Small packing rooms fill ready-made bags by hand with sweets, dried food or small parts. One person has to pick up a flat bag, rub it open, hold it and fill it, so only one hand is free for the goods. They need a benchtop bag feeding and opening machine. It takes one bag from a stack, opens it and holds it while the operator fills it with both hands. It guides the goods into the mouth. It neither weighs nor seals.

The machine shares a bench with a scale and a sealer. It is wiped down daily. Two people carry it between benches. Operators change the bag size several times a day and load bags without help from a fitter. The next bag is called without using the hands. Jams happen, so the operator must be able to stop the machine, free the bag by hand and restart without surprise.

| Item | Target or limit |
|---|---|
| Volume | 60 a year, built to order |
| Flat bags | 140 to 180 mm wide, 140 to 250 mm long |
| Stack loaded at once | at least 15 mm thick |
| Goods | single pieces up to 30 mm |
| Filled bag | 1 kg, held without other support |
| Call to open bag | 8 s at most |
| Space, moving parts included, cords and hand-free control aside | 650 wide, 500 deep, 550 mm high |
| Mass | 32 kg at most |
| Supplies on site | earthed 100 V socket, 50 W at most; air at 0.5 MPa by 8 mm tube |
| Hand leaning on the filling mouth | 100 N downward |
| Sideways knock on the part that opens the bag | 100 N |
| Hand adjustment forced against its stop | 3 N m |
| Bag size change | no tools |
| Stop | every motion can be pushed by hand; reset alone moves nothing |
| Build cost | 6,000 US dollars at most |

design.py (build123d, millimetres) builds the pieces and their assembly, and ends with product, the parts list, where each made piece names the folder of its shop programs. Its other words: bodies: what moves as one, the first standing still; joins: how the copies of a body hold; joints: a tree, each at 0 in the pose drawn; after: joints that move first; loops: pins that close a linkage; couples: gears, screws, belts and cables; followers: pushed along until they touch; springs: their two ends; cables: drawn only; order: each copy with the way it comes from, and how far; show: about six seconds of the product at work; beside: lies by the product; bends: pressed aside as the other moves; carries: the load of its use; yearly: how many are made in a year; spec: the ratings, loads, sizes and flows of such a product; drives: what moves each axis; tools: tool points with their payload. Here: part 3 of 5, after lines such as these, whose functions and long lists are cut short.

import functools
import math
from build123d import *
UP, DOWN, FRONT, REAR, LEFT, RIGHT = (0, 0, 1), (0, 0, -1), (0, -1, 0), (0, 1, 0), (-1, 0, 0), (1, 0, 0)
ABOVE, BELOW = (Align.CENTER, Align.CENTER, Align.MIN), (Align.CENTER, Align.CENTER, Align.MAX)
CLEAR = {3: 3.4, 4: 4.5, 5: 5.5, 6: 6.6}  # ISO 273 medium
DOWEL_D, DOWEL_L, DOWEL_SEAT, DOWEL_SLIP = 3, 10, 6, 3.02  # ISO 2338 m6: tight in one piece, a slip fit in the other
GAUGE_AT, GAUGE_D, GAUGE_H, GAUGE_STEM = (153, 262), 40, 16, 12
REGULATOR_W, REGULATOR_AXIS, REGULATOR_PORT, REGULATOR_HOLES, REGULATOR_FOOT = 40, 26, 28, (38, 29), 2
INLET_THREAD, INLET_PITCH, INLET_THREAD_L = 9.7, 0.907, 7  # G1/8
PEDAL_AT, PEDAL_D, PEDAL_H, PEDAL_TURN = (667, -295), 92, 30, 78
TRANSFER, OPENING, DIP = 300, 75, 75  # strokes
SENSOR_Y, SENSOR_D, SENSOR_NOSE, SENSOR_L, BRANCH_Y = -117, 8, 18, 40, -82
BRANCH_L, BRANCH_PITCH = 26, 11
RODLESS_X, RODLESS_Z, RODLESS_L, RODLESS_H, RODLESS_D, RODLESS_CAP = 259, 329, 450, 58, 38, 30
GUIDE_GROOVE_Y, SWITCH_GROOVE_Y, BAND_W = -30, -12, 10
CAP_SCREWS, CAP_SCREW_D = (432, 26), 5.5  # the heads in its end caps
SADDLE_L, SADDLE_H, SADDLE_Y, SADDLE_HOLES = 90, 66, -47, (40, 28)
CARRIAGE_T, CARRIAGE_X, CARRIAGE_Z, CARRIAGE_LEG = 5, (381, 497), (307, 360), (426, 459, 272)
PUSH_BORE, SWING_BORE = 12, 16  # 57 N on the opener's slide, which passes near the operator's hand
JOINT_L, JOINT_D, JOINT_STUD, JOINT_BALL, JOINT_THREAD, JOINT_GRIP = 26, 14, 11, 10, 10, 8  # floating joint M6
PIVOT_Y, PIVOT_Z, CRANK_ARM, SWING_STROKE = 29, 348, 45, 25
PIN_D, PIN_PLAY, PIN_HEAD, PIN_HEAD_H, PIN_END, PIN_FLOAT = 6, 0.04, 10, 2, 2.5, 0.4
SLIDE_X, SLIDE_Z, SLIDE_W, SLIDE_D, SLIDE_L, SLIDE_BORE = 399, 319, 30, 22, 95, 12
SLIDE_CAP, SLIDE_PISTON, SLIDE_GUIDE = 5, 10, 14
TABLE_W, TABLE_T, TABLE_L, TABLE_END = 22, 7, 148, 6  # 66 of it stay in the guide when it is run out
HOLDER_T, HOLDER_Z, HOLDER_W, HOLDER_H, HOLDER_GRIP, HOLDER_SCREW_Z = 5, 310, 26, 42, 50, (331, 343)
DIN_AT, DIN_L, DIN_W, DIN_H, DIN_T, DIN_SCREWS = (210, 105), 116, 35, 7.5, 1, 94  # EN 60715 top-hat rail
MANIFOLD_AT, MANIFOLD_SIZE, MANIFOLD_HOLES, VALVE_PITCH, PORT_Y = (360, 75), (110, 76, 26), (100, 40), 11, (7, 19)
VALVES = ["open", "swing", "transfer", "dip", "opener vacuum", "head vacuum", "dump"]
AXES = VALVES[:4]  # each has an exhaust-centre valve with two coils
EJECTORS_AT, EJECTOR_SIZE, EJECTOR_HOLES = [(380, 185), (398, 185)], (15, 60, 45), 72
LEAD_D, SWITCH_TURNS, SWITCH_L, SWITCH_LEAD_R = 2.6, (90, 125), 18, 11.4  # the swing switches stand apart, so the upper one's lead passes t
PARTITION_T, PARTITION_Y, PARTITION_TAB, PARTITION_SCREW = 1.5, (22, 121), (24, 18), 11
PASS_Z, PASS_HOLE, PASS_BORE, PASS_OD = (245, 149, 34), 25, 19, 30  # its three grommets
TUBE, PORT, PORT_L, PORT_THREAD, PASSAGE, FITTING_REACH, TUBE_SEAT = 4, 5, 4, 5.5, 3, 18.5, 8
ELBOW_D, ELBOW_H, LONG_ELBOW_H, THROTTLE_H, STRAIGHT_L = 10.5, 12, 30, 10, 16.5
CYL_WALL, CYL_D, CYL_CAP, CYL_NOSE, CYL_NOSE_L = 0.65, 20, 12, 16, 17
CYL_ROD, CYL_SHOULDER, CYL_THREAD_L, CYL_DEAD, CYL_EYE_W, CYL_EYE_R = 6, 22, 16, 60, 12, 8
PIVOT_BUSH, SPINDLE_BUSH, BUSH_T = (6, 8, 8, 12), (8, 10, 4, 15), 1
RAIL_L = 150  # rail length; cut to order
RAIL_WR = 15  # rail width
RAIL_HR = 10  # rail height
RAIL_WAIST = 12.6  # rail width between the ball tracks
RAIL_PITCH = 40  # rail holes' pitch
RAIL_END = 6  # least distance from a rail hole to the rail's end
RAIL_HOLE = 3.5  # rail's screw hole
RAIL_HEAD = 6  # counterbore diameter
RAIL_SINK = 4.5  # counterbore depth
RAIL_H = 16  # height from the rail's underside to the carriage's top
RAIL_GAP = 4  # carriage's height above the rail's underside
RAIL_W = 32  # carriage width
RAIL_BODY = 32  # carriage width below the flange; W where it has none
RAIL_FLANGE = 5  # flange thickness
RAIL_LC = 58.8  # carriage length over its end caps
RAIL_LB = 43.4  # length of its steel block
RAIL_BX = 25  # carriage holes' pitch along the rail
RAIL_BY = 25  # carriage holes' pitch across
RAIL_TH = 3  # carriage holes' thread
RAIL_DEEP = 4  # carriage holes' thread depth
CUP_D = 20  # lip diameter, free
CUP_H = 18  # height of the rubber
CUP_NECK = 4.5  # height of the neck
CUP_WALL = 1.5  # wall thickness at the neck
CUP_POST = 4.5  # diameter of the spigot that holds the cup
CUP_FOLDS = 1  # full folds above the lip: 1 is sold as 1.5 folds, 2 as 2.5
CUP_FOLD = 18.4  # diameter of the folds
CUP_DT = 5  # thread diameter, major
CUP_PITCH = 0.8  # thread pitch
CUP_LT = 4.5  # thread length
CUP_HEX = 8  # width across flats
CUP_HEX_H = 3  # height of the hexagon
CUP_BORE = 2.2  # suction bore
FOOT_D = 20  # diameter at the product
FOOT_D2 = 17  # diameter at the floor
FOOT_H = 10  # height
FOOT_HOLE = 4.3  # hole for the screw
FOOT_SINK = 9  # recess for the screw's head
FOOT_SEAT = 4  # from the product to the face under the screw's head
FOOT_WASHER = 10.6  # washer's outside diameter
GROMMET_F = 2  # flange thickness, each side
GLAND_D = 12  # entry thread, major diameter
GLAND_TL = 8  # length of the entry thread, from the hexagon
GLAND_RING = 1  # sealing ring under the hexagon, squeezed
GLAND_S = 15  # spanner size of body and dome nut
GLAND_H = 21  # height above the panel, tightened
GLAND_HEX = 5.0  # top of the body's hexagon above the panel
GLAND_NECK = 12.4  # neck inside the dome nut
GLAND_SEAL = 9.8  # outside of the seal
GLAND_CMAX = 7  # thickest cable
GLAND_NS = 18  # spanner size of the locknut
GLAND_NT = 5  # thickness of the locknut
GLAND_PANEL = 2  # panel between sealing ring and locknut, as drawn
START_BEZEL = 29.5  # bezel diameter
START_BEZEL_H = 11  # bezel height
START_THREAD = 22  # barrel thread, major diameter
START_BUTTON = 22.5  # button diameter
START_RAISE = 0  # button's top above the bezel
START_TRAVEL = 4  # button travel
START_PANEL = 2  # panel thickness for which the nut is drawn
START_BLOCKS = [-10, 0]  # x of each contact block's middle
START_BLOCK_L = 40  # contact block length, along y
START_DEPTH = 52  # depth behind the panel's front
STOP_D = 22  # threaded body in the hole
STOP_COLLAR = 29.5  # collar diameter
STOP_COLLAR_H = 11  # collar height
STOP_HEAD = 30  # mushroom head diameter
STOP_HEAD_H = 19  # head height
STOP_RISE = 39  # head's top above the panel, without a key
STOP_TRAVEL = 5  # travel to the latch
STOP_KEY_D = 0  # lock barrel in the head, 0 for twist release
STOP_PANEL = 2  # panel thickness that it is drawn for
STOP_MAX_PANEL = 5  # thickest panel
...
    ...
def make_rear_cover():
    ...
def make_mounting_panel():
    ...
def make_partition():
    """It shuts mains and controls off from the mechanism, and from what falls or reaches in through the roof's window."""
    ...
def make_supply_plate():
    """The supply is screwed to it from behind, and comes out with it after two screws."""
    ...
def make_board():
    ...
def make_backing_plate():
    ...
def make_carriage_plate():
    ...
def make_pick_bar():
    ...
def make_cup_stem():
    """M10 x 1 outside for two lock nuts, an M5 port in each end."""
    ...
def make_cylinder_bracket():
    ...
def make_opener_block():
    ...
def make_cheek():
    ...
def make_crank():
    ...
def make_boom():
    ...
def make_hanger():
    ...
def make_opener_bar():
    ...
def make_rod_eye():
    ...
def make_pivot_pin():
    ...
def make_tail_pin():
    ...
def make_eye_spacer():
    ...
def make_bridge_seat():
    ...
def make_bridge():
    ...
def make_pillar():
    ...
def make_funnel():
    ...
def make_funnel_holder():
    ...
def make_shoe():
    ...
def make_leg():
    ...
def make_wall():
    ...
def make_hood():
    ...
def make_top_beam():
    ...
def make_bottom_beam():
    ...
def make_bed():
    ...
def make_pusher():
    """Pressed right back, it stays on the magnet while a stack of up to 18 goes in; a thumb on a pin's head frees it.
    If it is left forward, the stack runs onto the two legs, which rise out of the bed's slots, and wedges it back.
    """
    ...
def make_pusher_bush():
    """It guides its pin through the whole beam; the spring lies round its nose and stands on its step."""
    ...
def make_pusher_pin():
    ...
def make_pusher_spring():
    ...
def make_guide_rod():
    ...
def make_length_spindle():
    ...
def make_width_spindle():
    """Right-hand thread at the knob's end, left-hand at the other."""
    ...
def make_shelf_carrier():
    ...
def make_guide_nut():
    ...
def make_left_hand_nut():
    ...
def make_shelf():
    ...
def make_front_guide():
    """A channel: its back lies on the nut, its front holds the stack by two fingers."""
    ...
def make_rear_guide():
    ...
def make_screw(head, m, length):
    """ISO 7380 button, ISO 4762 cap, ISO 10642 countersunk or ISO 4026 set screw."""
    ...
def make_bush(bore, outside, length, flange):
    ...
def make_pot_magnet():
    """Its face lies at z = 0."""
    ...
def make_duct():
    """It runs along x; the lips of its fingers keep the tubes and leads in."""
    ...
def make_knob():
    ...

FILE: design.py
# ---------------------------------------------------------------- bought: cylinders

def make_rodless_body():
    tube = RODLESS_L - 2 * RODLESS_CAP
    with BuildPart() as body:
        for x in (-RODLESS_L / 2, tube / 2):
            along_x(plate((-RODLESS_D, 0), pair(0, RODLESS_H), 2), x, x + RODLESS_CAP)
        with BuildSketch() as profile:
            add(plate((-RODLESS_D + 0.5, 0), pair(0, RODLESS_H - 1), 2))
            with Locations(*[(GUIDE_GROOVE_Y, z) for z in pair(0, RODLESS_H - 3)]):
                Rectangle(3, 4, mode=Mode.SUBTRACT)  # the saddle's slide bearings run here, from cap to cap
            with Locations((SWITCH_GROOVE_Y, RODLESS_H / 2 - 2.5)):
                Rectangle(4, 4, mode=Mode.SUBTRACT)
            with Locations((-RODLESS_D + 0.5, 0)):
                Rectangle(1, BAND_W, mode=Mode.SUBTRACT)
        along_x(profile.sketch, *pair(0, tube))
        counterbored(AT_RODLESS, RODLESS_SCREWS, 9)
        holes(AT_RODLESS, RODLESS_PORTS, PORT, 6)
        for x, z in grid((0, 0), CAP_SCREWS):
            peg((x, -RODLESS_D, z), REAR, CAP_SCREW_D + 1, 3, Mode.SUBTRACT)
            peg((x, 0.5 - RODLESS_D, z), REAR, CAP_SCREW_D, 3)
            peg((x, -RODLESS_D, z), REAR, CAP_SCREW_D / 2, 2.5, Mode.SUBTRACT)
    return body.part


def make_rodless_band():
    with BuildPart() as band:
        block(pair(0, RODLESS_L - 2 * RODLESS_CAP), (0.5 - RODLESS_D, 1 - RODLESS_D), pair(0, BAND_W))
    return band.part


def make_rodless_saddle():
    with BuildPart() as saddle:
        with BuildSketch() as profile:
            add(plate((SADDLE_Y, GUIDE_GROOVE_Y + 1.4), pair(0, SADDLE_H), 1))
            add(plate((0.3 - RODLESS_D, GUIDE_GROOVE_Y - 1.4), pair(0, RODLESS_H)), mode=Mode.SUBTRACT)
            add(plate((GUIDE_GROOVE_Y - 2, 0), pair(0, RODLESS_H - 6.8)), mode=Mode.SUBTRACT)
        along_x(profile.sketch, *pair(0, SADDLE_L))
        holes(AT_SADDLE, CARRIAGE_SCREWS.places, 5, 8.5, CARRIAGE_T)
    return saddle.part


def make_groove_switch():
    with BuildPart() as switch:
        Box(20, 4, 4)
    return switch.part


def make_cylinder_body(bore, stroke):
    pivot = -CYL_DEAD - stroke
    end = pivot + CYL_EYE_R
    with BuildPart() as body:
        with Locations((0, 0, -CYL_CAP / 2), (0, 0, end + CYL_CAP / 2)):
            Cylinder(CYL_D / 2, CYL_CAP)
        chamfer(body.edges().filter_by(GeomType.CIRCLE), 0.5)
        peg((0, 0, end), UP, bore + 2 * CYL_WALL, -end)
        peg((0, 0, 0), UP, CYL_NOSE, CYL_NOSE_L)
        chamfer(body.edges().group_by(Axis.Z)[-1], 0.9)
        block(pair(0, CYL_EYE_W), pair(0, 2 * CYL_EYE_R), (pivot, end))
        peg((-CYL_EYE_W / 2, 0, pivot), RIGHT, 2 * CYL_EYE_R, CYL_EYE_W)
        peg((-CYL_EYE_W / 2, 0, pivot), RIGHT, PIN_D, CYL_EYE_W, Mode.SUBTRACT)
        peg((0, 0, end + CYL_CAP), UP, bore, -end - 2 * CYL_CAP, Mode.SUBTRACT)
        peg((0, 0, -CYL_CAP), UP, CYL_ROD + 0.2, CYL_CAP + CYL_NOSE_L, Mode.SUBTRACT)
        for port in cylinder_ports(stroke):
            peg(port.position, FRONT, PORT, 5, Mode.SUBTRACT)
    return body.part


def make_cylinder_rod(bore, stroke):
    low = CYL_EYE_R - CYL_DEAD - stroke + CYL_CAP + 0.1
    with BuildPart() as rod:
        peg((0, 0, low), UP, bore - 0.2, -CYL_CAP - stroke - low - 0.1)  # piston
        peg((0, 0, low), UP, CYL_ROD, CYL_SHOULDER + CYL_THREAD_L - low)
        chamfer(rod.edges().group_by(Axis.Z)[-1], 0.6)
        for x in (-CYL_ROD, CYL_ROD):
            block((x * 5 / 12, x), pair(0, CYL_ROD), (CYL_NOSE_L + 0.5, CYL_SHOULDER), Mode.SUBTRACT)  # spanner flats
    return rod.part


def make_band_switch(bore):
    r = bore / 2 + CYL_WALL
    with BuildPart() as switch:
        Cylinder(r + 0.6, 6)
        block((-r - 7, -r), (-4, 4), pair(0, SWITCH_L))
        Cylinder(r, 20, mode=Mode.SUBTRACT)
    return switch.part


def make_joint_stud():
    """Its ball may shift and tilt in the socket, so the rail alone guides the opener."""
    with BuildPart() as stud:
        peg((0, 0, -JOINT_STUD), UP, CYL_ROD, JOINT_STUD)
        chamfer(stud.edges().sort_by(Axis.Z)[0], 0.6)
        hexagon(10, 0, 4)
        peg((0, 0, 0), UP, 5, JOINT_BALL)
        with Locations((0, 0, JOINT_BALL)):
            Sphere(4)
    return stud.part


def make_joint_socket():
    with BuildPart() as socket:
        peg((0, 0, 6), UP, JOINT_D, JOINT_L - 6)
        block(pair(0, JOINT_D), pair(0, 12), (0, JOINT_L), Mode.INTERSECT)  # spanner flats
        with Locations((0, 0, JOINT_BALL)):
            Sphere(4.02, mode=Mode.SUBTRACT)
        peg((0, 0, 0), UP, 6.5, JOINT_BALL, Mode.SUBTRACT)
        peg((0, 0, JOINT_L), DOWN, CYL_ROD, JOINT_THREAD, Mode.SUBTRACT)
    return socket.part


def make_slide_body():
    middle, guide = -SLIDE_D / 2, SLIDE_GUIDE / 2
    with BuildPart() as body:
        along_z(plate(pair(0, SLIDE_W), (-SLIDE_D, 0), 1), 0, SLIDE_L)
        along_z(outline([(1.5 - guide, -SLIDE_D), (guide - 1.5, -SLIDE_D), (guide, 3 - SLIDE_D), (-guide, 3 - SLIDE_D)]), 0, SLIDE_L, Mode.SUBTRACT)  # the table's guide
        peg((0, middle, SLIDE_CAP - 0.1), UP, SLIDE_BORE, DIP + SLIDE_PISTON + 0.2, Mode.SUBTRACT)
        peg((0, middle, 0), UP, 6.2, SLIDE_CAP, Mode.SUBTRACT)
        block((SLIDE_W / 2 - 4, SLIDE_W / 2), (-7, -3), (0, SLIDE_L), Mode.SUBTRACT)  # groove for the switches
        counterbored(AT_SLIDE, SLIDE_SCREWS, 6)
        holes(AT_SLIDE, SLIDE_PORTS, PORT, 5)
    return body.part


def make_slide_table():
    middle, low, root, tip = -SLIDE_D / 2, -DIP - 1 - TABLE_END, SLIDE_GUIDE / 2 - 1.75, SLIDE_GUIDE / 2 - 0.2
    with BuildPart() as table:
        block(pair(0, TABLE_W), (-SLIDE_D - TABLE_T, -SLIDE_D - 0.2), (low, low + TABLE_L))
        along_z(outline([(-root, -SLIDE_D - 0.2), (root, -SLIDE_D - 0.2), (tip, 2.9 - SLIDE_D), (-tip, 2.9 - SLIDE_D)]), low, low + TABLE_L)
        block(pair(0, TABLE_W), (-SLIDE_D - TABLE_T, -2), (low, low + TABLE_END))
        peg((0, middle, low), UP, 6, 8 - low)
        peg((0, middle, SLIDE_CAP), UP, SLIDE_BORE - 0.2, SLIDE_PISTON)
        holes(AT_SLIDE, HOLDER_SCREWS.places, 4, TABLE_T + 0.5, HOLDER_T)
        holes(AT_SLIDE, TABLE_PINS.tight, DOWEL_D, DOWEL_SEAT)
    return table.part


# ---------------------------------------------------------------- bought: air fittings and units

def port_stud(flats, high):
    peg((0, 0, -PORT_L), UP, PORT, PORT_L)
    hexagon(flats, 0, high)


def tube_socket(z):
    """The side outlet of an elbow or throttle, with its release collar."""
    peg((0, 0, z), RIGHT, ELBOW_D, FITTING_REACH - 2.2)
    peg((0, 0, z), RIGHT, TUBE + 2, FITTING_REACH)
    peg((FITTING_REACH - 1.1, 0, z), RIGHT, TUBE + 4, 1.1)
    peg((FITTING_REACH, 0, z), LEFT, TUBE + 0.2, TUBE_SEAT + 2, Mode.SUBTRACT)
    peg((0, 0, z), RIGHT, 2.5, FITTING_REACH, Mode.SUBTRACT)


def make_elbow_stud(high):
    with BuildPart() as stud:
        port_stud(8, 4)
        peg((0, 0, 0), UP, 7.5, high - 3)
        Hole(1.25)
    return stud.part


def make_elbow_body(high):
    with BuildPart() as body:
        peg((0, 0, high - 8), UP, ELBOW_D + 1, 14)
        fillet(body.edges().sort_by(Axis.Z)[-1], 4)
        tube_socket(high)
        peg((0, 0, 0), UP, 2.5, high + 2, Mode.SUBTRACT)
        peg((0, 0, 0), UP, 7.5, high - 3, Mode.SUBTRACT)
    return body.part


def make_blue_elbow(high):
    with BuildPart() as elbow:
        peg((0, 0, 4), UP, 13, high + 2.5)
        fillet(elbow.edges().sort_by(Axis.Z)[-1], 5)
        port_stud(8, 4)
        tube_socket(high)
        peg((0, 0, -PORT_L), UP, 2.5, high + PORT_L + 2, Mode.SUBTRACT)
    return elbow.part


def make_throttle(d):
    with BuildPart() as throttle:
        peg((0, 0, 3), UP, d, 14)
        chamfer(throttle.edges().filter_by(GeomType.CIRCLE), 0.8)
        peg((0, 0, 17), UP, 5, 2)
        peg((0, 0, 19), UP, d - 3, 4)  # the needle's knob
        peg((0, 0, THROTTLE_H), LEFT, 5, d / 2 + 4)  # the needle for the inflow
        port_stud(8, 3)
        tube_socket(THROTTLE_H)
        peg((0, 0, -PORT_L), UP, 2.5, THROTTLE_H + PORT_L + 2, Mode.SUBTRACT)
    return throttle.part


def make_straight_fitting():
    with BuildPart() as fitting:
        port_stud(10, 4)
        peg((0, 0, 0), UP, 9.8, STRAIGHT_L - 2.2)
        peg((0, 0, 0), UP, TUBE + 4, STRAIGHT_L)
        peg((0, 0, STRAIGHT_L), DOWN, TUBE + 0.2, TUBE_SEAT + 2, Mode.SUBTRACT)
        Hole(1.25)
    return fitting.part


def make_branch():
    with BuildPart() as branch:
        port_stud(8, 4)
        with BuildSketch(Plane.XY.offset(4)):
            SlotCenterToCenter(BRANCH_PITCH, ELBOW_D)
        extrude(amount=BRANCH_L - 6)
        for x in pair(0, BRANCH_PITCH):
            peg((x, 0, 4), UP, TUBE + 4, BRANCH_L - 4)
            peg((x, 0, BRANCH_L), DOWN, TUBE + 0.2, BRANCH_L - 8, Mode.SUBTRACT)
        block(pair(0, BRANCH_PITCH), (-1.5, 1.5), (7, 11), Mode.SUBTRACT)
        peg((0, 0, -PORT_L), UP, 2.5, 13, Mode.SUBTRACT)
    return branch.part


def make_gauge_case():
    with BuildPart() as case:
        peg((0, 0, 0), UP, GAUGE_D, GAUGE_H)
        fillet(case.edges().sort_by(Axis.Z)[-1], 2)
        peg((0, 0, GAUGE_H), DOWN, GAUGE_D - 6, 3, Mode.SUBTRACT)
        peg((0, 0, 0), DOWN, GAUGE_STEM, 18)
        peg((0, 0, -18), UP, TUBE + 0.2, TUBE_SEAT + 2, Mode.SUBTRACT)
    return case.part


def make_gauge_dial():
    with BuildPart() as dial:
        peg((0, 0, GAUGE_H - 3), UP, GAUGE_D - 6, 1)
        with Locations(Location((0, 0, GAUGE_H - 2), (0, 0, 90))):
            with PolarLocations(GAUGE_D / 2 - 6, 11, -135, 270, endpoint=True):
                Box(3, 0.6, 0.6, mode=Mode.SUBTRACT)
        peg((0, 0, GAUGE_H - 2), UP, 4, 1)
        block((-0.5, 0.5), (-4, 12), (GAUGE_H - 2, GAUGE_H - 1.4))  # pointer
    return dial.part


def make_air_inlet():
    """Shut-off valve for 8 mm tube, which vents the machine's side."""
    with BuildPart() as inlet:
        hexagon(14, 0, 6)
        peg((0, 0, 0), UP, 14, 30)
        block((-2, 2), (0, 15), (9, 19))  # shut-off lever
        peg((0, 0, 0), DOWN, INLET_THREAD, INLET_THREAD_L)
        peg((0, 0, 30), DOWN, 8.2, 14, Mode.SUBTRACT)
        Hole(2.5)
    return inlet.part


def make_regulator_body():
    """Air enters at +x, and leaves at -x by an elbow that points down."""
    half, axis = REGULATOR_W / 2, REGULATOR_AXIS
    with BuildPart() as body:
        along_y(plate((-half, half), (axis - half, axis + half), 4), -20, 16)
        block(pair(0, REGULATOR_HOLES[0] + 12), (-20, REGULATOR_HOLES[1] + 6), (0, REGULATOR_FOOT))  # bracket
        block((-half, half), (-16, 12), (0, axis))
        peg((0, 16, axis), REAR, 24, 44)  # spring case and knob
        peg((0, 0, axis), LEFT, 14, REGULATOR_PORT + 6)
        peg((-REGULATOR_PORT, 0, axis), FRONT, 12, 20)
        peg((-REGULATOR_PORT, -20, axis), REAR, 6.2, TUBE_SEAT + 2, Mode.SUBTRACT)
        holes(AT_REGULATOR, [AT_INLET], INLET_THREAD, INLET_THREAD_L + 2)
        holes(AT_REGULATOR, REGULATOR_NUTS.places, CLEAR[4], REGULATOR_FOOT)
    return body.part


def make_regulator_bowl():
    with BuildPart() as bowl:
        peg((0, -20, REGULATOR_AXIS), FRONT, 34, 62)
        fillet(bowl.edges().filter_by(GeomType.CIRCLE).sort_by(Axis.Y)[0], 10)
        peg((0, -20, REGULATOR_AXIS), FRONT, 10, 74)  # drain
        peg((0, -20, REGULATOR_AXIS), FRONT, 28, 52, Mode.SUBTRACT)
    return bowl.part


def make_manifold():
    long, wide, high = MANIFOLD_SIZE
    with BuildPart() as manifold:
        along_z(plate(pair(0, long), pair(0, wide), 2), 0, high)
        ports = [(VALVE_X[name], z) for name in AXES for z in PORT_Y] + [(VALVE_X[name], PORT_Y[1]) for name in VALVES[4:6]] + [(GAUGE_PORT_X, PORT_Y[0])]
        for x, z in ports:
            peg((x, wide / 2, z), REAR, 9, 3)
            peg((x, wide / 2 + 3, z), FRONT, TUBE + 0.2, TUBE_SEAT + 2, Mode.SUBTRACT)
        peg((SUPPLY_PORT_X, wide / 2, high / 2), REAR, 12, 3)
        peg((SUPPLY_PORT_X, wide / 2 + 3, high / 2), FRONT, 6.2, TUBE_SEAT + 2, Mode.SUBTRACT)
        peg((SUPPLY_PORT_X, -wide / 2, high / 2), FRONT, 13, 16)  # silencer
        block(pair(GAUGE_PORT_X, 9), (-12, 12), (high, high + 12))  # keyed fourteen-pole plug
        clearance(AT_MANIFOLD, MANIFOLD_SCREWS)
    return manifold.part


def make_valve(coils):
    with BuildPart() as valve:
        block((-5, 5), (-6, 34) if coils == 1 else (-20, 20), (0, 22))
        for side, root in ((-1, 6),) if coils == 1 else ((-1, 20), (1, 20)):
            block((-5, 5), (side * (root + 0.5), side * (root + 28)), (0, 28))  # coil
            block((-4.5, 4.5), pair(side * root, 2), (0, 20))
            peg((0, side * (root - 8), 22), UP, 4, 1.5)  # hand override
        chamfer(valve.edges().filter_by(Axis.X).group_by(Axis.Z)[-1], 2)
    return valve.part


def make_start_valve():
    """It fills the manifold slowly through a needle, and vents it when its coil drops."""
    plain = make_valve(1)
    with BuildPart() as valve:
        add(plain)
        peg((0, 24, 22), UP, 7, 10)  # the needle
    return valve.part


def make_ejector():
    """Air comes in below, vacuum leaves at the top through the filter; the switch's lead leaves at the rear."""
    wide, long, high = EJECTOR_SIZE
    with BuildPart() as ejector:
        along_x(plate(pair(0, long), (0, high), 2), *pair(0, wide))
        block(pair(0, wide), pair(0, EJECTOR_HOLES + 8), (0, 4))
        block(pair(0, wide - 4), (-4, 22), (high, high + 8))  # vacuum switch
        peg((0, -16, high), UP, 10, 12)  # silencer
        for side in (-1, 1):
            peg((0, side * long / 2, 22), (0, side, 0), 9, 3)
            peg((0, side * (long / 2 + 3), 22), (0, -side, 0), TUBE + 0.2, TUBE_SEAT + 2, Mode.SUBTRACT)
        holes(AT_EJECTORS[0], EJECTOR_SCREWS.places[:2], CLEAR[3], 4)
    return ejector.part


# ---------------------------------------------------------------- bought: electrics

def make_din_rail():
    lip, top = DIN_W / 2, DIN_H - DIN_T
    half = [(13.5, 0), (13.5, top), (lip, top), (lip, DIN_H), (12.5, DIN_H), (12.5, DIN_T)]
    with BuildPart() as rail:
        along_x(outline(half + [(-y, z) for y, z in reversed(half)]), *pair(0, DIN_L))
        clearance(AT_DIN, DIN_RAIL_SCREWS)
    return rail.part


def make_rail_unit(size, ways):
    """A case that clips on the rail, with a row of screw terminals along its top and bottom."""
    wide, tall, deep = size
    with BuildPart() as unit:
        block(pair(0, wide), pair(0, tall), (4, deep - 20))
        along_x(plate(pair(0, tall - 32), (deep - 30, deep), 2), *pair(0, wide))
        block(pair(0, wide), pair(0, DIN_W - 1.2), (0, DIN_H), Mode.SUBTRACT)
        block(pair(0, wide), pair(0, DIN_W + 0.2), (DIN_H - DIN_T - 0.1, DIN_H), Mode.SUBTRACT)
        with Locations((0, 0, deep - 20)):
            with GridLocations((wide - 4) / ways, tall - 16, ways, 2):
                Cylinder(2.2, 4, mode=Mode.SUBTRACT)
    return unit.part


def make_sensor():
    with BuildPart() as sensor:
        turned([(0, 0.5), (3, 0.5), (3, 0), (SENSOR_D / 2, 0), (SENSOR_D / 2, SENSOR_L - 6), (3, SENSOR_L - 6), (2.5, SENSOR_L), (0, SENSOR_L)])
    return sensor.part


def make_pedal_base():
    with BuildPart() as base:
        Cylinder(PEDAL_D / 2, 9, align=ABOVE)
        fillet(base.edges().filter_by(GeomType.CIRCLE), 2.5)
        peg((0, 0, 0), UP, PEDAL_D - 14, 20)
        peg((0, 0, 5), RIGHT, 9, PEDAL_D / 2 + 6)  # the cord's sleeve
    return base.part


def make_pedal_cap():
    r = PEDAL_D / 2 - 2
    with BuildPart() as cap:
        with BuildSketch(Plane.XZ) as section:
            with BuildLine():
                Polyline((0, PEDAL_H), (0, 23), (r - 4.8, 23), (r - 4.8, 12), (r, 12), (r - 1.5, PEDAL_H - 3))
                RadiusArc((r - 1.5, PEDAL_H - 3), (0, PEDAL_H), -320)
            make_face()
            fillet(section.vertices().filter_by(lambda v: v.X > r - 2 and v.Y > 20), 5)
        revolve(axis=Axis.Z)
    return cap.part


# ---------------------------------------------------------------- bought: catalogue units

def rail_helper(length, play):  # the rail's section, grown by the play, drawn along x
    w, n, h = RAIL_WR / 2 + play, RAIL_WAIST / 2 + play, RAIL_HR
    with BuildPart() as bar:
        with BuildSketch(Plane.YZ):
            with BuildLine():
                Polyline((0, -play), (w, -play), (w, h * 0.45), (n, h * 0.58), (n, h * 0.68), (w, h * 0.8), (w, h * 0.95 + play), (w - h * 0.05, h + play), (0, h + play), close=True)
            make_face()
            mirror(about=Plane.YZ)
        extrude(amount=length / 2, both=True)
    return bar.part


def make_rail_rail():
    count = int((RAIL_L - 2 * RAIL_END) // RAIL_PITCH) + 1
    with BuildPart() as rail:
        add(rail_helper(RAIL_L, 0))
        with Locations((0, 0, RAIL_HR)):
            with GridLocations(RAIL_PITCH, 1, count, 1):
                CounterBoreHole(RAIL_HOLE / 2, RAIL_HEAD / 2, RAIL_SINK)
    return rail.part


def make_rail_carriage():
    with BuildPart() as carriage:
        with Locations((0, 0, RAIL_H)):
            Box(RAIL_LB, RAIL_BODY, RAIL_H - RAIL_GAP, align=(Align.CENTER, Align.CENTER, Align.MAX))
            Box(RAIL_LB, RAIL_W, RAIL_FLANGE, align=(Align.CENTER, Align.CENTER, Align.MAX))
        chamfer(carriage.edges().filter_by(Axis.X).group_by(Axis.Z)[-1], RAIL_H * 0.02)
        with Locations((0, 0, RAIL_GAP)):  # the plastic end caps, a little smaller than the block
            Box(RAIL_LC, RAIL_BODY * 0.97, (RAIL_H - RAIL_GAP) * 0.95, align=(Align.CENTER, Align.CENTER, Align.MIN))
        with Locations((RAIL_LC / 2 - RAIL_H * 0.04, 0, RAIL_GAP), (RAIL_H * 0.04 - RAIL_LC / 2, 0, RAIL_GAP)):  # the line between cap and end seal
            Box(0.3, RAIL_W, RAIL_H, align=(Align.CENTER, Align.CENTER, Align.MIN), mode=Mode.SUBTRACT)
            Box(0.3, RAIL_BODY * 0.94, (RAIL_H - RAIL_GAP) * 0.92, align=(Align.CENTER, Align.CENTER, Align.MIN))
        add(rail_helper(RAIL_LC, 0.15), mode=Mode.SUBTRACT)
        with Locations((0, 0, RAIL_H - RAIL_DEEP / 2)):
            with GridLocations(RAIL_BX, RAIL_BY, 2, 2):
                Cylinder(RAIL_TH / 2, RAIL_DEEP, mode=Mode.SUBTRACT)
    return carriage.part


def make_cup_fitting():
    up, down = (Align.CENTER, Align.CENTER, Align.MIN), (Align.CENTER, Align.CENTER, Align.MAX)
    with BuildPart() as fitting:
        with BuildSketch():
            RegularPolygon(CUP_HEX / 2, 6, major_radius=False)
        extrude(amount=-CUP_HEX_H)
        Cylinder(CUP_DT / 2, CUP_LT, align=up)
        chamfer(fitting.faces().sort_by(Axis.Z)[-1].edges(), CUP_PITCH * 0.6)
        Cylinder(CUP_POST / 2, CUP_HEX_H + CUP_NECK, align=down)  # the spigot in the cup's neck
        Cylinder(CUP_BORE / 2, 100, mode=Mode.SUBTRACT)
    return fitting.part


def make_cup_cup():
    top, r = -CUP_HEX_H, CUP_POST / 2 + CUP_WALL
    pitch = (CUP_H - CUP_NECK) / (CUP_FOLDS + 0.6)
    outside = [(r, top), (r, top - CUP_NECK)]
    for k in range(CUP_FOLDS):  # out to the fold, in to the next waist
        z = top - CUP_NECK - k * pitch
        outside += [(CUP_FOLD / 2, z - 0.45 * pitch), (CUP_FOLD / 2, z - 0.55 * pitch), (r + 0.12 * CUP_D, z - pitch)]
    outside += [(CUP_D / 2, top - CUP_H)]
    with BuildPart() as cup:
        with BuildSketch(Plane.XZ):
            with BuildLine():
                Polyline(*outside, *[(x - CUP_WALL, z) for x, z in reversed(outside)], close=True)
            make_face()
        revolve(axis=Axis.Z)
    return cup.part


def make_foot_foot():
    with BuildPart() as foot:
        with Locations((0, 0, -FOOT_H / 2)):
            Cone(FOOT_D2 / 2, FOOT_D / 2, FOOT_H)
        fillet(foot.edges().group_by(Axis.Z)[0], 0.08 * FOOT_H + 0.3)
        with Locations((0, 0, -FOOT_H / 2)):
            Cylinder(FOOT_HOLE / 2, FOOT_H, mode=Mode.SUBTRACT)
        with Locations((0, 0, -(FOOT_H + FOOT_SEAT) / 2)):
            Cylinder(FOOT_SINK / 2, FOOT_H - FOOT_SEAT, mode=Mode.SUBTRACT)
        with Locations((0, 0, 0.5 - FOOT_SEAT)):
            Cylinder(FOOT_WASHER / 2, 1, mode=Mode.SUBTRACT)  # the washer, moulded in
    return foot.part


def make_foot_washer():
    with BuildPart() as washer:
        with Locations((0, 0, 0.5 - FOOT_SEAT)):
            Cylinder(FOOT_WASHER / 2, 1)
            Cylinder(FOOT_HOLE / 2, 1, mode=Mode.SUBTRACT)
    return washer.part


def make_grommet(hole, bore, outside, panel):
    with BuildPart() as grommet:
        with Locations((0, 0, GROMMET_F / 2), (0, 0, -panel - GROMMET_F / 2)):
            Cylinder(outside / 2, GROMMET_F)
        fillet(grommet.edges().filter_by(GeomType.CIRCLE), 0.4 * GROMMET_F)
        Cylinder(hole / 2, panel, align=BELOW)  # the groove that the panel sits in
        Hole(bore / 2)
        fillet(grommet.edges().filter_by(GeomType.CIRCLE).filter_by(lambda e: abs(e.radius - bore / 2) < 0.01), 0.2 * GROMMET_F)
    return grommet.part


def gland_helper(s, z, h):
    with BuildPart() as hexagon:
        with Locations((0, 0, z)):
            Cylinder(0.578 * s, h, align=(Align.CENTER, Align.CENTER, Align.MIN))
        chamfer(hexagon.faces().sort_by(Axis.Z)[-1].edges(), 0.05 * s)
        with BuildSketch(Plane.XY.offset(z)):
            RegularPolygon(s / 2, 6, major_radius=False)
        extrude(amount=h, mode=Mode.INTERSECT)
    return hexagon.part


def make_gland_body():
    r, top, end = GLAND_D / 2, 0.66 * GLAND_H, GLAND_RING - GLAND_TL
    with BuildPart() as body:
        add(gland_helper(GLAND_S, GLAND_RING, GLAND_HEX - GLAND_RING))
        with BuildSketch(Plane.XZ):  # entry thread below, neck for the dome nut above
            Polygon((0, end), (r - 0.7, end), (r, end + 0.7), (r, GLAND_RING + 0.5), (GLAND_NECK / 2, GLAND_RING + 0.5), (GLAND_NECK / 2, top), (0, top), align=None)
        revolve(axis=Axis.Z)
        with BuildSketch(Plane.XZ):  # cable bore, and the pocket of the seal
            Polygon((0, -GLAND_TL - 1), (GLAND_CMAX / 2 + 0.4, -GLAND_TL - 1), (GLAND_CMAX / 2 + 0.4, GLAND_HEX), (GLAND_SEAL / 2, GLAND_HEX), (GLAND_SEAL / 2, top + 1), (0, top + 1), align=None)
        revolve(axis=Axis.Z, mode=Mode.SUBTRACT)
    return body.part


def make_gland_seal():
    with BuildPart() as seal:
        with BuildSketch(Plane.XZ):
            Polygon((GLAND_CMAX / 2, GLAND_HEX), (GLAND_SEAL / 2 - 0.05, GLAND_HEX), (GLAND_SEAL / 2 - 0.05, 0.7 * GLAND_H), (GLAND_CMAX / 2 + 0.6, 0.93 * GLAND_H), (GLAND_CMAX / 2, 0.93 * GLAND_H), align=None)
        revolve(axis=Axis.Z)
        with BuildSketch():  # the sealing ring under the hexagon
            Circle(GLAND_S / 2)
            Circle(GLAND_D / 2 + 0.1, mode=Mode.SUBTRACT)
        extrude(amount=GLAND_RING)
    return seal.part


def make_gland_dome_nut():
    low, mouth = GLAND_HEX + 1, GLAND_CMAX / 2 + 0.7
    with BuildPart() as nut:
        add(gland_helper(GLAND_S, low, 0.64 * GLAND_H - low))
        with BuildSketch(Plane.XZ):  # the rounded dome
            with BuildLine():
                Polyline((0, low), (0.48 * GLAND_S, low), (0.48 * GLAND_S, 0.7 * GLAND_H))
                RadiusArc((0.48 * GLAND_S, 0.7 * GLAND_H), (mouth + 0.5, GLAND_H), -0.42 * GLAND_S)
                Polyline((mouth + 0.5, GLAND_H), (0, GLAND_H), (0, low))
            make_face()
        revolve(axis=Axis.Z)
        with BuildSketch(Plane.XZ):  # thread, then the cone that squeezes the seal
            Polygon((0, low - 1), (GLAND_NECK / 2 + 0.05, low - 1), (GLAND_NECK / 2 + 0.05, 0.67 * GLAND_H), (GLAND_SEAL / 2, 0.7 * GLAND_H + 0.1), (mouth, 0.93 * GLAND_H), (mouth, GLAND_H + 1), (0, GLAND_H + 1), align=None)
        revolve(axis=Axis.Z, mode=Mode.SUBTRACT)
    return nut.part


def make_gland_locknut():
    with BuildPart() as nut:
        add(gland_helper(GLAND_NS, GLAND_PANEL, GLAND_NT), rotation=(180, 0, 0))
        Cylinder(GLAND_D / 2 + 0.05, 4 * GLAND_H, mode=Mode.SUBTRACT)
    return nut.part


def make_start_barrel():
    with BuildPart() as barrel:
        with Locations((0, 0, START_BEZEL_H / 2)):
            Cylinder(START_BEZEL / 2, START_BEZEL_H)
        chamfer(barrel.edges().sort_by(Axis.Z)[-1], 2.2)
        with Locations((0, 0, -9)):
            Cylinder(START_THREAD / 2, 18)
        with Locations((0, 0, 1)):
            Cylinder(START_BUTTON / 2 + 0.15, 20, align=(Align.CENTER, Align.CENTER, Align.MIN), mode=Mode.SUBTRACT)
        with Locations((0, START_THREAD / 2, -0.8)):
            Box(3, 2.4, 1.6)  # key for the notch in the panel
    return barrel.part


def make_start_button():
    with BuildPart() as button:
        with Locations((0, 0, 1.2 + START_TRAVEL)):
            Cylinder(START_BUTTON / 2, START_BEZEL_H + START_RAISE - 1.2 - START_TRAVEL, align=(Align.CENTER, Align.CENTER, Align.MIN))
        fillet(button.edges().sort_by(Axis.Z)[-1], 0.8)
    return button.part


def make_start_nut():
    with BuildPart() as nut:
        with BuildSketch(Plane.XY.offset(-START_PANEL)):
            Circle(14)
            with PolarLocations(14, 12):
                Circle(1, mode=Mode.SUBTRACT)  # grips for the ring spanner
            Circle(START_THREAD / 2 + 0.05, mode=Mode.SUBTRACT)
        extrude(amount=-5)
    return nut.part


def make_start_blocks():
    with BuildPart() as blocks:
        with BuildSketch(Plane.XY.offset(-14)):
            RectangleRounded(30, START_BLOCK_L, 2)  # collar that clips on the barrel
        extrude(amount=-10)
        with Locations((0, 0, -14)):
            Cylinder(START_THREAD / 2 + 0.05, 8, mode=Mode.SUBTRACT)
        with Locations(*[(x, 0, -12 - START_DEPTH / 2) for x in START_BLOCKS]):
            Box(9.6, START_BLOCK_L - 2, START_DEPTH - 24)
        with Locations(*[(x, s * (START_BLOCK_L / 2 - 6), -START_DEPTH) for x in START_BLOCKS for s in (-1, 1)]):
            Cylinder(3.3, 8, mode=Mode.SUBTRACT)  # terminal screws
        with Locations(*[(x, s * (START_BLOCK_L / 2 - 6), -START_DEPTH + 3) for x in START_BLOCKS for s in (-1, 1)]):
            Cylinder(2.8, 2.4)
            Box(6, 0.8, 1.2, align=(Align.CENTER, Align.CENTER, Align.MAX), mode=Mode.SUBTRACT)
    return blocks.part


def make_stop_body():
    with BuildPart() as body:
        Cylinder(STOP_COLLAR / 2, STOP_COLLAR_H, align=(Align.CENTER, Align.CENTER, Align.MIN))
        fillet(body.edges().group_by(Axis.Z)[-1], 1.2)
        Cylinder(STOP_D / 2, STOP_MAX_PANEL + STOP_NUT_H + 2, rotation=(180, 0, 0), align=(Align.CENTER, Align.CENTER, Align.MIN))
        with Locations((0, 0, STOP_COLLAR_H)):
            Cylinder(0.41 * STOP_D + 0.15, 2 * STOP_TRAVEL + 2, mode=Mode.SUBTRACT)  # the head's stem slides here
    return body.part

def make_stop_head():
    with BuildPart() as head:
        with Locations((0, 0, STOP_RISE - STOP_HEAD_H / 2)):
            Cylinder(STOP_HEAD / 2, STOP_HEAD_H)
        fillet(head.edges().group_by(Axis.Z)[-1], 0.5 * STOP_HEAD_H)
        fillet(head.edges().group_by(Axis.Z)[0], 1.5)
        with Locations((0, 0, STOP_COLLAR_H - 0.8)):
            Cylinder(0.41 * STOP_D, STOP_RISE - STOP_COLLAR_H - 2, align=(Align.CENTER, Align.CENTER, Align.MIN))
        if STOP_KEY_D:
            with Locations((0, 0, STOP_RISE - 1)):
                Cylinder(STOP_KEY_D / 2, 5, align=(Align.CENTER, Align.CENTER, Align.MIN))
            with Locations((0, 0, STOP_RISE + 4)):
                Box(2, 0.55 * STOP_KEY_D, 6, mode=Mode.SUBTRACT)  # keyway
        else:
            with BuildSketch(Plane.XY.offset(STOP_RISE)):  # arrows that show the way to turn
                for a in (0, 120, 240):
                    SlotArc(CenterArc((0, 0), 0.19 * STOP_HEAD, a, 60), 0.035 * STOP_HEAD)
                    with Locations(Location((0.19 * STOP_HEAD * math.cos(math.radians(a)), 0.19 * STOP_HEAD * math.sin(math.radians(a)), 0), (0, 0, a + 30))):
                        RegularPolygon(0.07 * STOP_HEAD, 3)
            extrude(amount=-0.7, mode=Mode.SUBTRACT)
    return head.part


def make_stop_nut():
    with BuildPart() as nut:
        with Locations((0, 0, -STOP_PANEL - STOP_NUT_H / 2)):
            Cylinder(STOP_NUT / 2, STOP_NUT_H)
            with PolarLocations(STOP_NUT / 2, 12):
                Cylinder(0.05 * STOP_NUT, STOP_NUT_H, mode=Mode.SUBTRACT)
            Cylinder(STOP_D / 2, STOP_NUT_H, mode=Mode.SUBTRACT)
    return nut.part


def make_stop_contacts():
    top = -STOP_MAX_PANEL - STOP_NUT_H - 2
    with BuildPart() as contacts:
        with Locations((0, 0, top - 3)):
            Box(STOP_COLLAR, STOP_COLLAR, 6)  # coupling on the body's end
        fillet(contacts.edges().filter_by(Axis.Z), 2)
        with Locations((0, 0, (top - 6 - STOP_DEEP) / 2)):
            with GridLocations(STOP_BLOCK_W, 0, STOP_BLOCKS, 1):
                Box(STOP_BLOCK_W - 0.3, STOP_BLOCK_L, STOP_DEEP + top - 6)
        if STOP_SCREW:
            with GridLocations(STOP_BLOCK_W, STOP_BLOCK_L, STOP_BLOCKS, 2):
                with Locations((0, 0, 8 - STOP_DEEP)):
                    Box(4.5, 12, 4.5, mode=Mode.SUBTRACT)  # the wire goes in at the block's end
            with GridLocations(STOP_BLOCK_W, STOP_BLOCK_L - 10, STOP_BLOCKS, 2):
                with Locations((0, 0, -STOP_DEEP)):
                    Cylinder(STOP_SCREW / 2 + 0.5, 6, mode=Mode.SUBTRACT)
                with Locations((0, 0, 2.2 - STOP_DEEP)):
                    Cylinder(STOP_SCREW / 2, 2.4)  # terminal screw, sunk
                with Locations((0, 0, 1 - STOP_DEEP)):
                    Box(STOP_SCREW, 1, 1.6, mode=Mode.SUBTRACT)
        else:
            with Locations((0, 0, -STOP_DEEP - STOP_TERM_L / 2)):
                with GridLocations(STOP_BLOCK_W, STOP_BLOCK_L - 1.6 * STOP_TERM_W, STOP_BLOCKS, 2):
                    Box(STOP_TERM_W, STOP_TERM_T, STOP_TERM_L)
    return contacts.part


def make_mains_housing():
    with BuildPart() as housing:
        with Locations((0, 0, MAINS_RIM / 2)):
            Box(MAINS_L, MAINS_W, MAINS_RIM)
        fillet(housing.edges().filter_by(Axis.Z), 1)
        chamfer(housing.faces().sort_by(Axis.Z)[-1].edges(), 0.5)
        with Locations((0, 0, -MAINS_DEPTH / 2)):
            Box(MAINS_CUT_L - 0.3, MAINS_CUT_W - 0.3, MAINS_DEPTH)
        with BuildSketch(Plane.XZ):  # snap wedges at both ends; their slopes take every panel thickness
            end = MAINS_CUT_L / 2 - 0.2
            Polygon((end, -MAINS_PANEL_MIN), (end + 0.75, -MAINS_PANEL_MAX - 0.4), (end, -MAINS_DEPTH * 0.65), align=None)
            mirror(about=Plane.YZ)
        extrude(amount=MAINS_CUT_W * 0.22, both=True)
        with Locations((0, 0, -2.5 - MAINS_L / 10)):  # well for the rocker
            Box(MAINS_CUT_L - 2.3, MAINS_CUT_W - 1.7, MAINS_L, align=(Align.CENTER, Align.CENTER, Align.MIN), mode=Mode.SUBTRACT)
        with Locations(Location((0, 0, MAINS_RIM / 2), (90, 0, 0))):
            Cylinder(0.65, MAINS_CUT_W - 0.8, mode=Mode.SUBTRACT)  # the rocker's pivots snap in here
        with Locations(*[(x, y, -MAINS_DEPTH - MAINS_TAB_L / 2) for x, y in MAINS_TABS]):
            Box(0.8, MAINS_TAB_W, MAINS_TAB_L)
        with Locations(*[Location((x, y, -MAINS_DEPTH - MAINS_TAB_L * 0.6), (0, 90, 0)) for x, y in MAINS_TABS]):
            Cylinder(MAINS_TAB_W / 7, 2, mode=Mode.SUBTRACT)
    return housing.part


def make_mains_rocker():
    r, slope = MAINS_CUT_L / 2 - 1.3, math.tan(math.radians(MAINS_TILT))
    top = MAINS_RIM / 2 + 0.3  # height of the V's bottom above the pivot
    with BuildPart() as level:
        with BuildSketch(Plane.XZ):
            Circle(r)
            Polygon((0, top), (r, top + r * slope), (r, -2), (-r, -2), (-r, top + r * slope), align=None, mode=Mode.INTERSECT)
        extrude(amount=MAINS_CUT_W / 2 - 1, both=True)
        with Locations(Location((0, 0, 0), (90, 0, 0))):
            Cylinder(0.6, MAINS_CUT_W - 0.9)
        with BuildSketch(Plane(Location((0.55 * r, 0, top + 0.55 * r * slope), (0, -MAINS_TILT, 0)))):
            Rectangle(r * 0.4, 0.6)  # I: on
        extrude(amount=-0.2, mode=Mode.SUBTRACT)
        with BuildSketch(Plane(Location((-0.55 * r, 0, top + 0.55 * r * slope), (0, MAINS_TILT, 0)))):
            Circle(r * 0.2)  # O: off
            Circle(r * 0.2 - 0.5, mode=Mode.SUBTRACT)
        extrude(amount=-0.2, mode=Mode.SUBTRACT)
    with BuildPart() as rocker:
        with Locations(Location((0, 0, MAINS_RIM / 2), (0, -MAINS_TILT, 0))):
            add(level.part)
    return rocker.part


def make_fuse_holder():
    with BuildPart() as holder:
        peg((0, 0, 0), UP, FUSE_THREAD + 3, FUSE_RIM)
        peg((0, 0, 0), DOWN, FUSE_THREAD, FUSE_DEPTH)
        peg((0, 0, FUSE_RIM), DOWN, FUSE_D + 0.4, FUSE_L + FUSE_RIM, Mode.SUBTRACT)
        peg((0, 0, FUSE_RIM), DOWN, FUSE_CAP, 9, Mode.SUBTRACT)
        with Locations(*[(x, y, -FUSE_DEPTH) for x, y in FUSE_TABS]):
            Box(0.8, MAINS_TAB_W, MAINS_TAB_L, align=BELOW)
    return holder.part


def make_fuse_cap():
    with BuildPart() as cap:
        peg((0, 0, FUSE_RIM), UP, FUSE_THREAD, 4)
        peg((0, 0, FUSE_RIM), DOWN, FUSE_CAP, 7)
        peg((0, 0, 0), DOWN, FUSE_D + 0.1, 7, Mode.SUBTRACT)
        block(pair(0, FUSE_THREAD), pair(0, 1.2), (FUSE_RIM + 2.5, FUSE_RIM + 4), Mode.SUBTRACT)  # slot for a screwdriver
    return cap.part


def make_fuse():
    with BuildPart() as fuse:
        Cylinder(FUSE_D / 2, FUSE_L, align=BELOW)
    return fuse.part


def make_receptacle():
    with BuildPart() as boot:
        Box(*BOOT_SIZE, align=ABOVE)
        fillet(boot.edges().filter_by(Axis.Z), 1)
        Box(0.8, MAINS_TAB_W, MAINS_TAB_L, align=ABOVE, mode=Mode.SUBTRACT)
        peg((0, 0, MAINS_TAB_L), UP, 2.4, BOOT_SIZE[2], Mode.SUBTRACT)
    return boot.part


def make_psu_supply():
    edge = PSU_L / 2 - PSU_STEP  # the cover ends here, the terminals begin
    side = -PSU_W / 2 + 3 + PSU_ENDS * PSU_PITCH / 2  # middle of the terminals
    low = Align.CENTER, Align.CENTER, Align.MIN
    with BuildPart() as supply:
        with Locations((-PSU_STEP / 2, 0, 0)):
            Box(PSU_L - PSU_STEP, PSU_W, PSU_H, align=low)
        Box(PSU_L, PSU_W, 1.5, align=low)
        with Locations((edge + PSU_STEP / 2 - 1, side, 0)):
            Box(PSU_STEP - 2, PSU_ENDS * PSU_PITCH + 1.5, PSU_H - 13, align=low)
        with Locations(*[(edge + PSU_STEP / 2 - 1, side + (k - PSU_ENDS / 2) * PSU_PITCH, 0) for k in range(PSU_ENDS + 1)]):
            Box(PSU_STEP - 2, 1.5, PSU_H - 5, align=low)
        with Locations(*[(edge + PSU_STEP / 2, side + (k + 0.5 - PSU_ENDS / 2) * PSU_PITCH, PSU_H - 13) for k in range(PSU_ENDS)]):
            Cylinder(PSU_PITCH * 0.35, 2.5, align=low)  # terminal screws
        with Locations(*[(edge + PSU_STEP / 2, side + (k + 0.5 - PSU_ENDS / 2) * PSU_PITCH, PSU_H - 10.5) for k in range(PSU_ENDS)]):
            Box(PSU_PITCH * 0.6, 1, 1.6, mode=Mode.SUBTRACT)
        with Locations(Location((edge, PSU_W / 2 - 5, PSU_H / 2), (0, 90, 0))):
            Cylinder(2.5, 4, align=low)  # trims the output voltage
        with Locations((PSU_VENT_X, 0, PSU_H)):
            with GridLocations(8, 8, *PSU_VENTS):
                Cylinder(2.5, 2, mode=Mode.SUBTRACT)
        for fan in PSU_FAN:
            with BuildSketch(Plane.XY.offset(PSU_H)):
                with Locations((-PSU_L / 2 + fan / 2 + 8, 0)):
                    for r in (1, 0.78, 0.56):
                        Circle(r * fan / 2)
                        Circle(r * fan / 2 - 4, mode=Mode.SUBTRACT)
                    Rectangle(fan, 3, mode=Mode.SUBTRACT)
                    Rectangle(3, fan, mode=Mode.SUBTRACT)
            extrude(amount=-1, mode=Mode.SUBTRACT)
        with Locations(*[(x, y, 0) for x, y in PSU_HOLES]):
            Cylinder(PSU_THREAD / 2, PSU_SCREW_IN, align=low, mode=Mode.SUBTRACT)
    return supply.part


def make_psu_terminal_cover():
    edge = PSU_L / 2 - PSU_STEP
    with BuildPart() as cover:
        with Locations((edge + 0.3, -PSU_W / 2 + 3 + PSU_ENDS * PSU_PITCH / 2, PSU_H - 0.5)):
            Box(PSU_STEP - 0.3, PSU_ENDS * PSU_PITCH + 1.5, 1.2, align=(Align.MIN, Align.CENTER, Align.MAX))
        with Locations((PSU_L / 2, -PSU_W / 2 + 3 + PSU_ENDS * PSU_PITCH / 2, PSU_H - 0.5)):
            Box(1.2, PSU_ENDS * PSU_PITCH + 1.5, 7, align=(Align.MAX, Align.CENTER, Align.MAX))
    return cover.part


def make_strip_housing():
    mid = 1.2 + STRIP_TUBE / 2
    with BuildPart() as housing:
        with BuildSketch():
            Rectangle(STRIP_L - 2, STRIP_HOLE + 2.4)  # the web that joins the poles
        extrude(amount=2.5)
        with GridLocations(STRIP_PITCH, 1, STRIP_POLES, 1):
            Box(STRIP_PITCH - 1, STRIP_W, mid + STRIP_TUBE / 2 + 0.8, align=(Align.CENTER, Align.CENTER, Align.MIN))
            with Locations((0, -STRIP_SY), (0, STRIP_SY)):
                Cylinder(STRIP_HEAD / 2 + 1.05, STRIP_H, align=(Align.CENTER, Align.CENTER, Align.MIN))
        with GridLocations(STRIP_PITCH, 1, STRIP_POLES - 1, 1):
            Cylinder(STRIP_HOLE / 2, 3 * STRIP_H, mode=Mode.SUBTRACT)  # for the fixing screws, whose heads sit between the towers
        with GridLocations(STRIP_PITCH, 1, STRIP_POLES, 1):
            with Locations(Location((0, 0, mid), (90, 0, 0))):
                Cylinder(STRIP_TUBE / 2 + 0.03, STRIP_W + 1, mode=Mode.SUBTRACT)
            with Locations((0, -STRIP_SY, mid), (0, STRIP_SY, mid)):
                Cylinder(STRIP_SCREW / 2 + 0.5, STRIP_H, align=(Align.CENTER, Align.CENTER, Align.MIN), mode=Mode.SUBTRACT)
            with Locations((0, -STRIP_SY, mid + STRIP_TUBE / 2), (0, STRIP_SY, mid + STRIP_TUBE / 2)):
                Cylinder(STRIP_HEAD / 2 + 0.25, STRIP_H, align=(Align.CENTER, Align.CENTER, Align.MIN), mode=Mode.SUBTRACT)  # room for the head to come down
    return housing.part


def make_strip_tubes():
    with BuildPart() as tubes:
        with GridLocations(STRIP_PITCH, 1, STRIP_POLES, 1):
            with Locations(Location((0, 0, 1.2 + STRIP_TUBE / 2), (90, 0, 0))):
                Cylinder(STRIP_TUBE / 2, STRIP_W - 4)
                Cylinder(STRIP_BORE / 2, STRIP_W, mode=Mode.SUBTRACT)
            with Locations((0, -STRIP_SY, 1.2 + STRIP_TUBE / 2), (0, STRIP_SY, 1.2 + STRIP_TUBE / 2)):
                Cylinder(STRIP_SCREW / 2 + 0.03, STRIP_H, align=(Align.CENTER, Align.CENTER, Align.MIN), mode=Mode.SUBTRACT)
    return tubes.part


def make_strip_screws():
    tip = 1.2 + STRIP_TUBE / 2 + STRIP_BORE / 2
    with BuildPart() as screws:
        with GridLocations(STRIP_PITCH, 1, STRIP_POLES, 1):
            with Locations((0, -STRIP_SY, tip), (0, STRIP_SY, tip)):
                Cylinder(STRIP_SCREW / 2, STRIP_H - 1.5 - tip, align=(Align.CENTER, Align.CENTER, Align.MIN))
            with Locations((0, -STRIP_SY, STRIP_H - 1.5), (0, STRIP_SY, STRIP_H - 1.5)):
                Cylinder(STRIP_HEAD / 2, 0.7 * STRIP_SCREW, align=(Align.CENTER, Align.CENTER, Align.MAX))
                Box(STRIP_HEAD + 1, 0.8, 1.8, mode=Mode.SUBTRACT)
    return screws.part


def make_tag_terminal():
    with BuildPart() as terminal:
        with BuildSketch():
            Circle(TAG_B / 2)
            with Locations((TAG_F / 2 - 0.1, 0)):
                Rectangle(TAG_F - 0.2, 0.85 * TAG_BARREL)  # the neck, which runs into the barrel
            Circle(TAG_HOLE / 2, mode=Mode.SUBTRACT)
        extrude(amount=TAG_T)
        with BuildSketch(Plane.YZ.offset(TAG_F - 0.8)):
            with Locations((0, TAG_BARREL / 2)):
                Circle(TAG_BARREL / 2)
                Circle(TAG_BARREL / 2 - TAG_T, mode=Mode.SUBTRACT)
        extrude(amount=TAG_BARRELL)
    return terminal.part


def make_tag_sleeve():
    with BuildPart() as sleeve:
        with BuildSketch(Plane.YZ.offset(TAG_F)):
            with Locations((0, TAG_BARREL / 2)):
                Circle(TAG_SLEEVE / 2)
                Circle(TAG_BARREL / 2 + 0.03, mode=Mode.SUBTRACT)
        extrude(amount=TAG_H)
        fillet(sleeve.edges().filter_by(GeomType.CIRCLE).group_by(Axis.X)[-1].sort_by(SortBy.RADIUS)[-1], 0.2)
    return sleeve.part


def make_plug_body():
    with BuildPart() as body:
        with BuildSketch():
            with Locations((0, -PLUG_OFF)):
                RectangleRounded(PLUG_W, PLUG_D, min(PLUG_W, PLUG_D) * 0.3)
        extrude(amount=5)
        with BuildSketch(Plane.XY.offset(5)):
            with Locations((0, -PLUG_OFF)):
                RectangleRounded(PLUG_W, PLUG_D, min(PLUG_W, PLUG_D) * 0.3)
        with BuildSketch(Plane.XY.offset(PLUG_BODY)):
            with Locations((0, -PLUG_OFF)):
                RectangleRounded(PLUG_CW + 7, PLUG_CD + 5, (PLUG_CD + 5) * 0.4)
        loft()  # the grip narrows towards the cord
        for k in range(5):
            with BuildSketch(Plane.XY.offset(PLUG_BODY + (k + 0.4) * PLUG_RELIEF / 5)):
                with Locations((0, -PLUG_OFF)):
                    RectangleRounded(PLUG_CW + 5 - 0.6 * k, PLUG_CD + 4 - 0.5 * k, (PLUG_CD + 4 - 0.5 * k) * 0.45)
            extrude(amount=PLUG_RELIEF / 5 * 0.6)  # ribs of the bend relief
        for wide, high in ((2, PLUG_BODY + PLUG_RELIEF), (0, PLUG_BODY + PLUG_RELIEF + 40)):
            with BuildSketch(Plane.XY.offset(PLUG_BODY - 1)):
                with Locations((0, -PLUG_OFF)):
                    RectangleRounded(PLUG_CW + wide, PLUG_CD + wide, (PLUG_CD + wide) * 0.49)
            extrude(amount=high - PLUG_BODY + 1)
    return body.part


def make_plug_contacts():
    with BuildPart() as contacts:
        for x, wide in ((-PLUG_PITCH / 2, PLUG_NEUTRAL), (PLUG_PITCH / 2, PLUG_BLADE)):
            with BuildSketch(Plane.YZ.offset(x)):
                with Locations((0, -PLUG_LONG / 2)):
                    Rectangle(wide, PLUG_LONG)
                with Locations((0, -11.7)):
                    Circle(1.6, mode=Mode.SUBTRACT)
            extrude(amount=PLUG_THICK / 2, both=True)
        tips = contacts.faces().group_by(Axis.Z)[0].edges()
        chamfer(tips, 0.5)
        if PLUG_PIN:
            with Locations((0, -PLUG_PIN_Y, -PLUG_PIN_LONG / 2)):
                Cylinder(PLUG_PIN / 2, PLUG_PIN_LONG)
            fillet(contacts.faces().sort_by(Axis.Z)[0].edges(), PLUG_PIN * 0.4)  # round nose
    return contacts.part


# ---------------------------------------------------------------- the machine

def copies(name, part):
    return [place * part for place in KIT[name]]


def screws(head, m, length):
    return copies(f"{head} screw M{m}x{length}", make_screw(head, m, length))


if __name__ == "__main__":
    post, stem, cheek, pivot_pin, shoe, wall = make_corner_post(), make_cup_stem(), make_cheek(), make_pivot_pin(), make_shoe(), make_wall()
    cup, cup_fitting, knob, ejector, duct = make_cup_cup(), make_cup_fitting(), make_knob(), make_ejector(), make_duct()
    valve, axis_valve, lead_grommet = make_valve(1), make_valve(2), make_grommet(PASS_HOLE, PASS_BORE, PASS_OD, PARTITION_T)
    gland, gland_seal, gland_dome = make_gland_body(), make_gland_seal(), make_gland_dome_nut()
    elbow_stud, elbow, long_stud, long_elbow = make_elbow_stud(ELBOW_H), make_elbow_body(ELBOW_H), make_elbow_stud(LONG_ELBOW_H), make_elbow_body(LONG_ELBOW_H)
    assembly = Compound(children=[
        AT_DECK * make_base_plate(),  # Base plate
        *[at * post for at in AT_POSTS],  # Corner post
        AT_DECK * make_shell(),  # Shell
        AT_DECK * make_left_side(),  # Left side
        AT_RIGHT_SIDE * make_right_side(),  # Right side
        AT_COVER * make_rear_cover(),  # Rear cover
        AT_PANEL * make_mounting_panel(),  # Mounting panel
        AT_PARTITION * make_partition(),  # Partition
        AT_SUPPLY_PLATE * make_supply_plate(),  # Supply plate
        AT_BOARD * make_board(),  # Interface board
        AT_BACKING * make_backing_plate(),  # Backing plate
        AT_CARRIAGE * make_carriage_plate(),  # Carriage plate
        AT_PICK_BAR * make_pick_bar(),  # Pick bar
        *[at * stem for at in AT_STEMS],  # Cup stem
        AT_BRACKET * make_cylinder_bracket(),  # Cylinder bracket
        AT_BLOCK * make_opener_block(),  # Opener block
        *[at * cheek for at in AT_CHEEKS],  # Cheek
        AT_PIVOT * make_crank(),  # Crank
        AT_BOOM * make_boom(),  # Boom
        AT_HANGER * make_hanger(),  # Hanger
        AT_OPENER_BAR * make_opener_bar(),  # Opener bar
        AT_TAIL * make_rod_eye(),  # Rod eye
        *[at * pivot_pin for at in AT_PINS[:2]],  # Pivot pin
        AT_PINS[2] * make_tail_pin(),  # Tail pin
        *copies("Eye spacer", make_eye_spacer()),  # Eye spacer
        AT_SEAT * make_bridge_seat(),  # Bridge seat
        AT_BRIDGE * make_bridge(),  # Bridge
        AT_PILLAR * make_pillar(),  # Pillar
        AT_FUNNEL * make_funnel(),  # Funnel
        AT_HOLDER * make_funnel_holder(),  # Funnel holder
        *[at * shoe for at in AT_SHOES],  # Magazine shoe
        AT_LEG * make_leg(),  # Magazine leg
        *[at * wall for at in AT_WALLS],  # Magazine wall
        MAG * make_hood(),  # Hood
        MAG * make_top_beam(),  # Top beam
        AT_BOTTOM_BEAM * make_bottom_beam(),  # Bottom beam
        AT_BED * make_bed(),  # Bed
        AT_PUSHER * make_pusher(),  # Pusher
        *copies("Pusher pin", make_pusher_pin()),  # Pusher pin
        *copies("Pusher bush", make_pusher_bush()),  # Pusher bush
        *copies("Pusher spring", make_pusher_spring()),  # Pusher spring

        *copies("Guide rod", make_guide_rod()),  # Guide rod
        AT_LENGTH * make_length_spindle(),  # Length spindle
        AT_WIDTH * make_width_spindle(),  # Width spindle
        AT_CARRIER * make_shelf_carrier(),  # Shelf carrier
        AT_NUTS[0] * make_guide_nut(),  # Guide nut
        AT_NUTS[1] * make_left_hand_nut(),  # Left-hand nut
        AT_SHELF * make_shelf(),  # Shelf
        AT_GUIDES[0] * make_front_guide(),  # Front guide
        AT_GUIDES[1] * make_rear_guide(),  # Rear guide

        AT_RODLESS * make_rodless_body(),  # Transfer cylinder
        AT_RODLESS * make_rodless_band(),  # Transfer band
        AT_SADDLE * make_rodless_saddle(),  # Transfer saddle
        *copies("Transfer switch", make_groove_switch()),  # Transfer switch
        AT_PUSH * make_cylinder_body(PUSH_BORE, OPENING),  # Opening cylinder
        AT_PUSH * make_cylinder_rod(PUSH_BORE, OPENING),  # Opening rod
        *copies("Opening switch", make_band_switch(PUSH_BORE)),  # Opening switch
        AT_JOINT * make_joint_socket(),  # Floating joint
        AT_JOINT * make_joint_stud(),  # Floating joint stud
        AT_SWING * make_cylinder_body(SWING_BORE, SWING_STROKE),  # Swing cylinder
        AT_SWING * Pos(0, 0, SWING_STROKE) * make_cylinder_rod(SWING_BORE, SWING_STROKE),  # Swing rod
        *copies("Swing switch", make_band_switch(SWING_BORE)),  # Swing switch
        AT_SLIDE * make_slide_body(),  # Funnel cylinder
        AT_SLIDE * make_slide_table(),  # Funnel table
        *copies("Funnel switch", make_groove_switch()),  # Funnel switch
        AT_RAIL * make_rail_rail(),  # Rail
        AT_RUNNER * make_rail_carriage(),  # Rail carriage
        *copies("Pivot bush", make_bush(*PIVOT_BUSH)),  # Pivot bush
        *copies("Spindle bush", make_bush(*SPINDLE_BUSH)),  # Spindle bush
        *[at * knob for at in AT_KNOBS],  # Knob
        AT_MAGNET * make_pot_magnet(),  # Hold-back magnet

        *[at * cup for at in AT_STEMS],  # Cup
        *[at * cup_fitting for at in AT_STEMS],  # Cup fitting
        *[at * elbow_stud for at in ELBOWS],  # Elbow stud
        *[at * elbow for at in ELBOWS],  # Elbow
        *[at * long_stud for at in HEAD_ELBOWS],  # Long elbow stud
        *[at * long_elbow for at in HEAD_ELBOWS],  # Long elbow
        WINDOW_ELBOW * make_blue_elbow(LONG_ELBOW_H),  # Window elbow
        SLIDE_PORTS[0] * make_blue_elbow(ELBOW_H),  # Slide elbow
        AT_BRANCH * make_branch(),  # Branch
        *copies("Throttle", make_throttle(10)),  # Throttle
        *copies("Blue throttle", make_throttle(14)),  # Blue throttle
        *copies("Straight fitting", make_straight_fitting()),  # Straight fitting
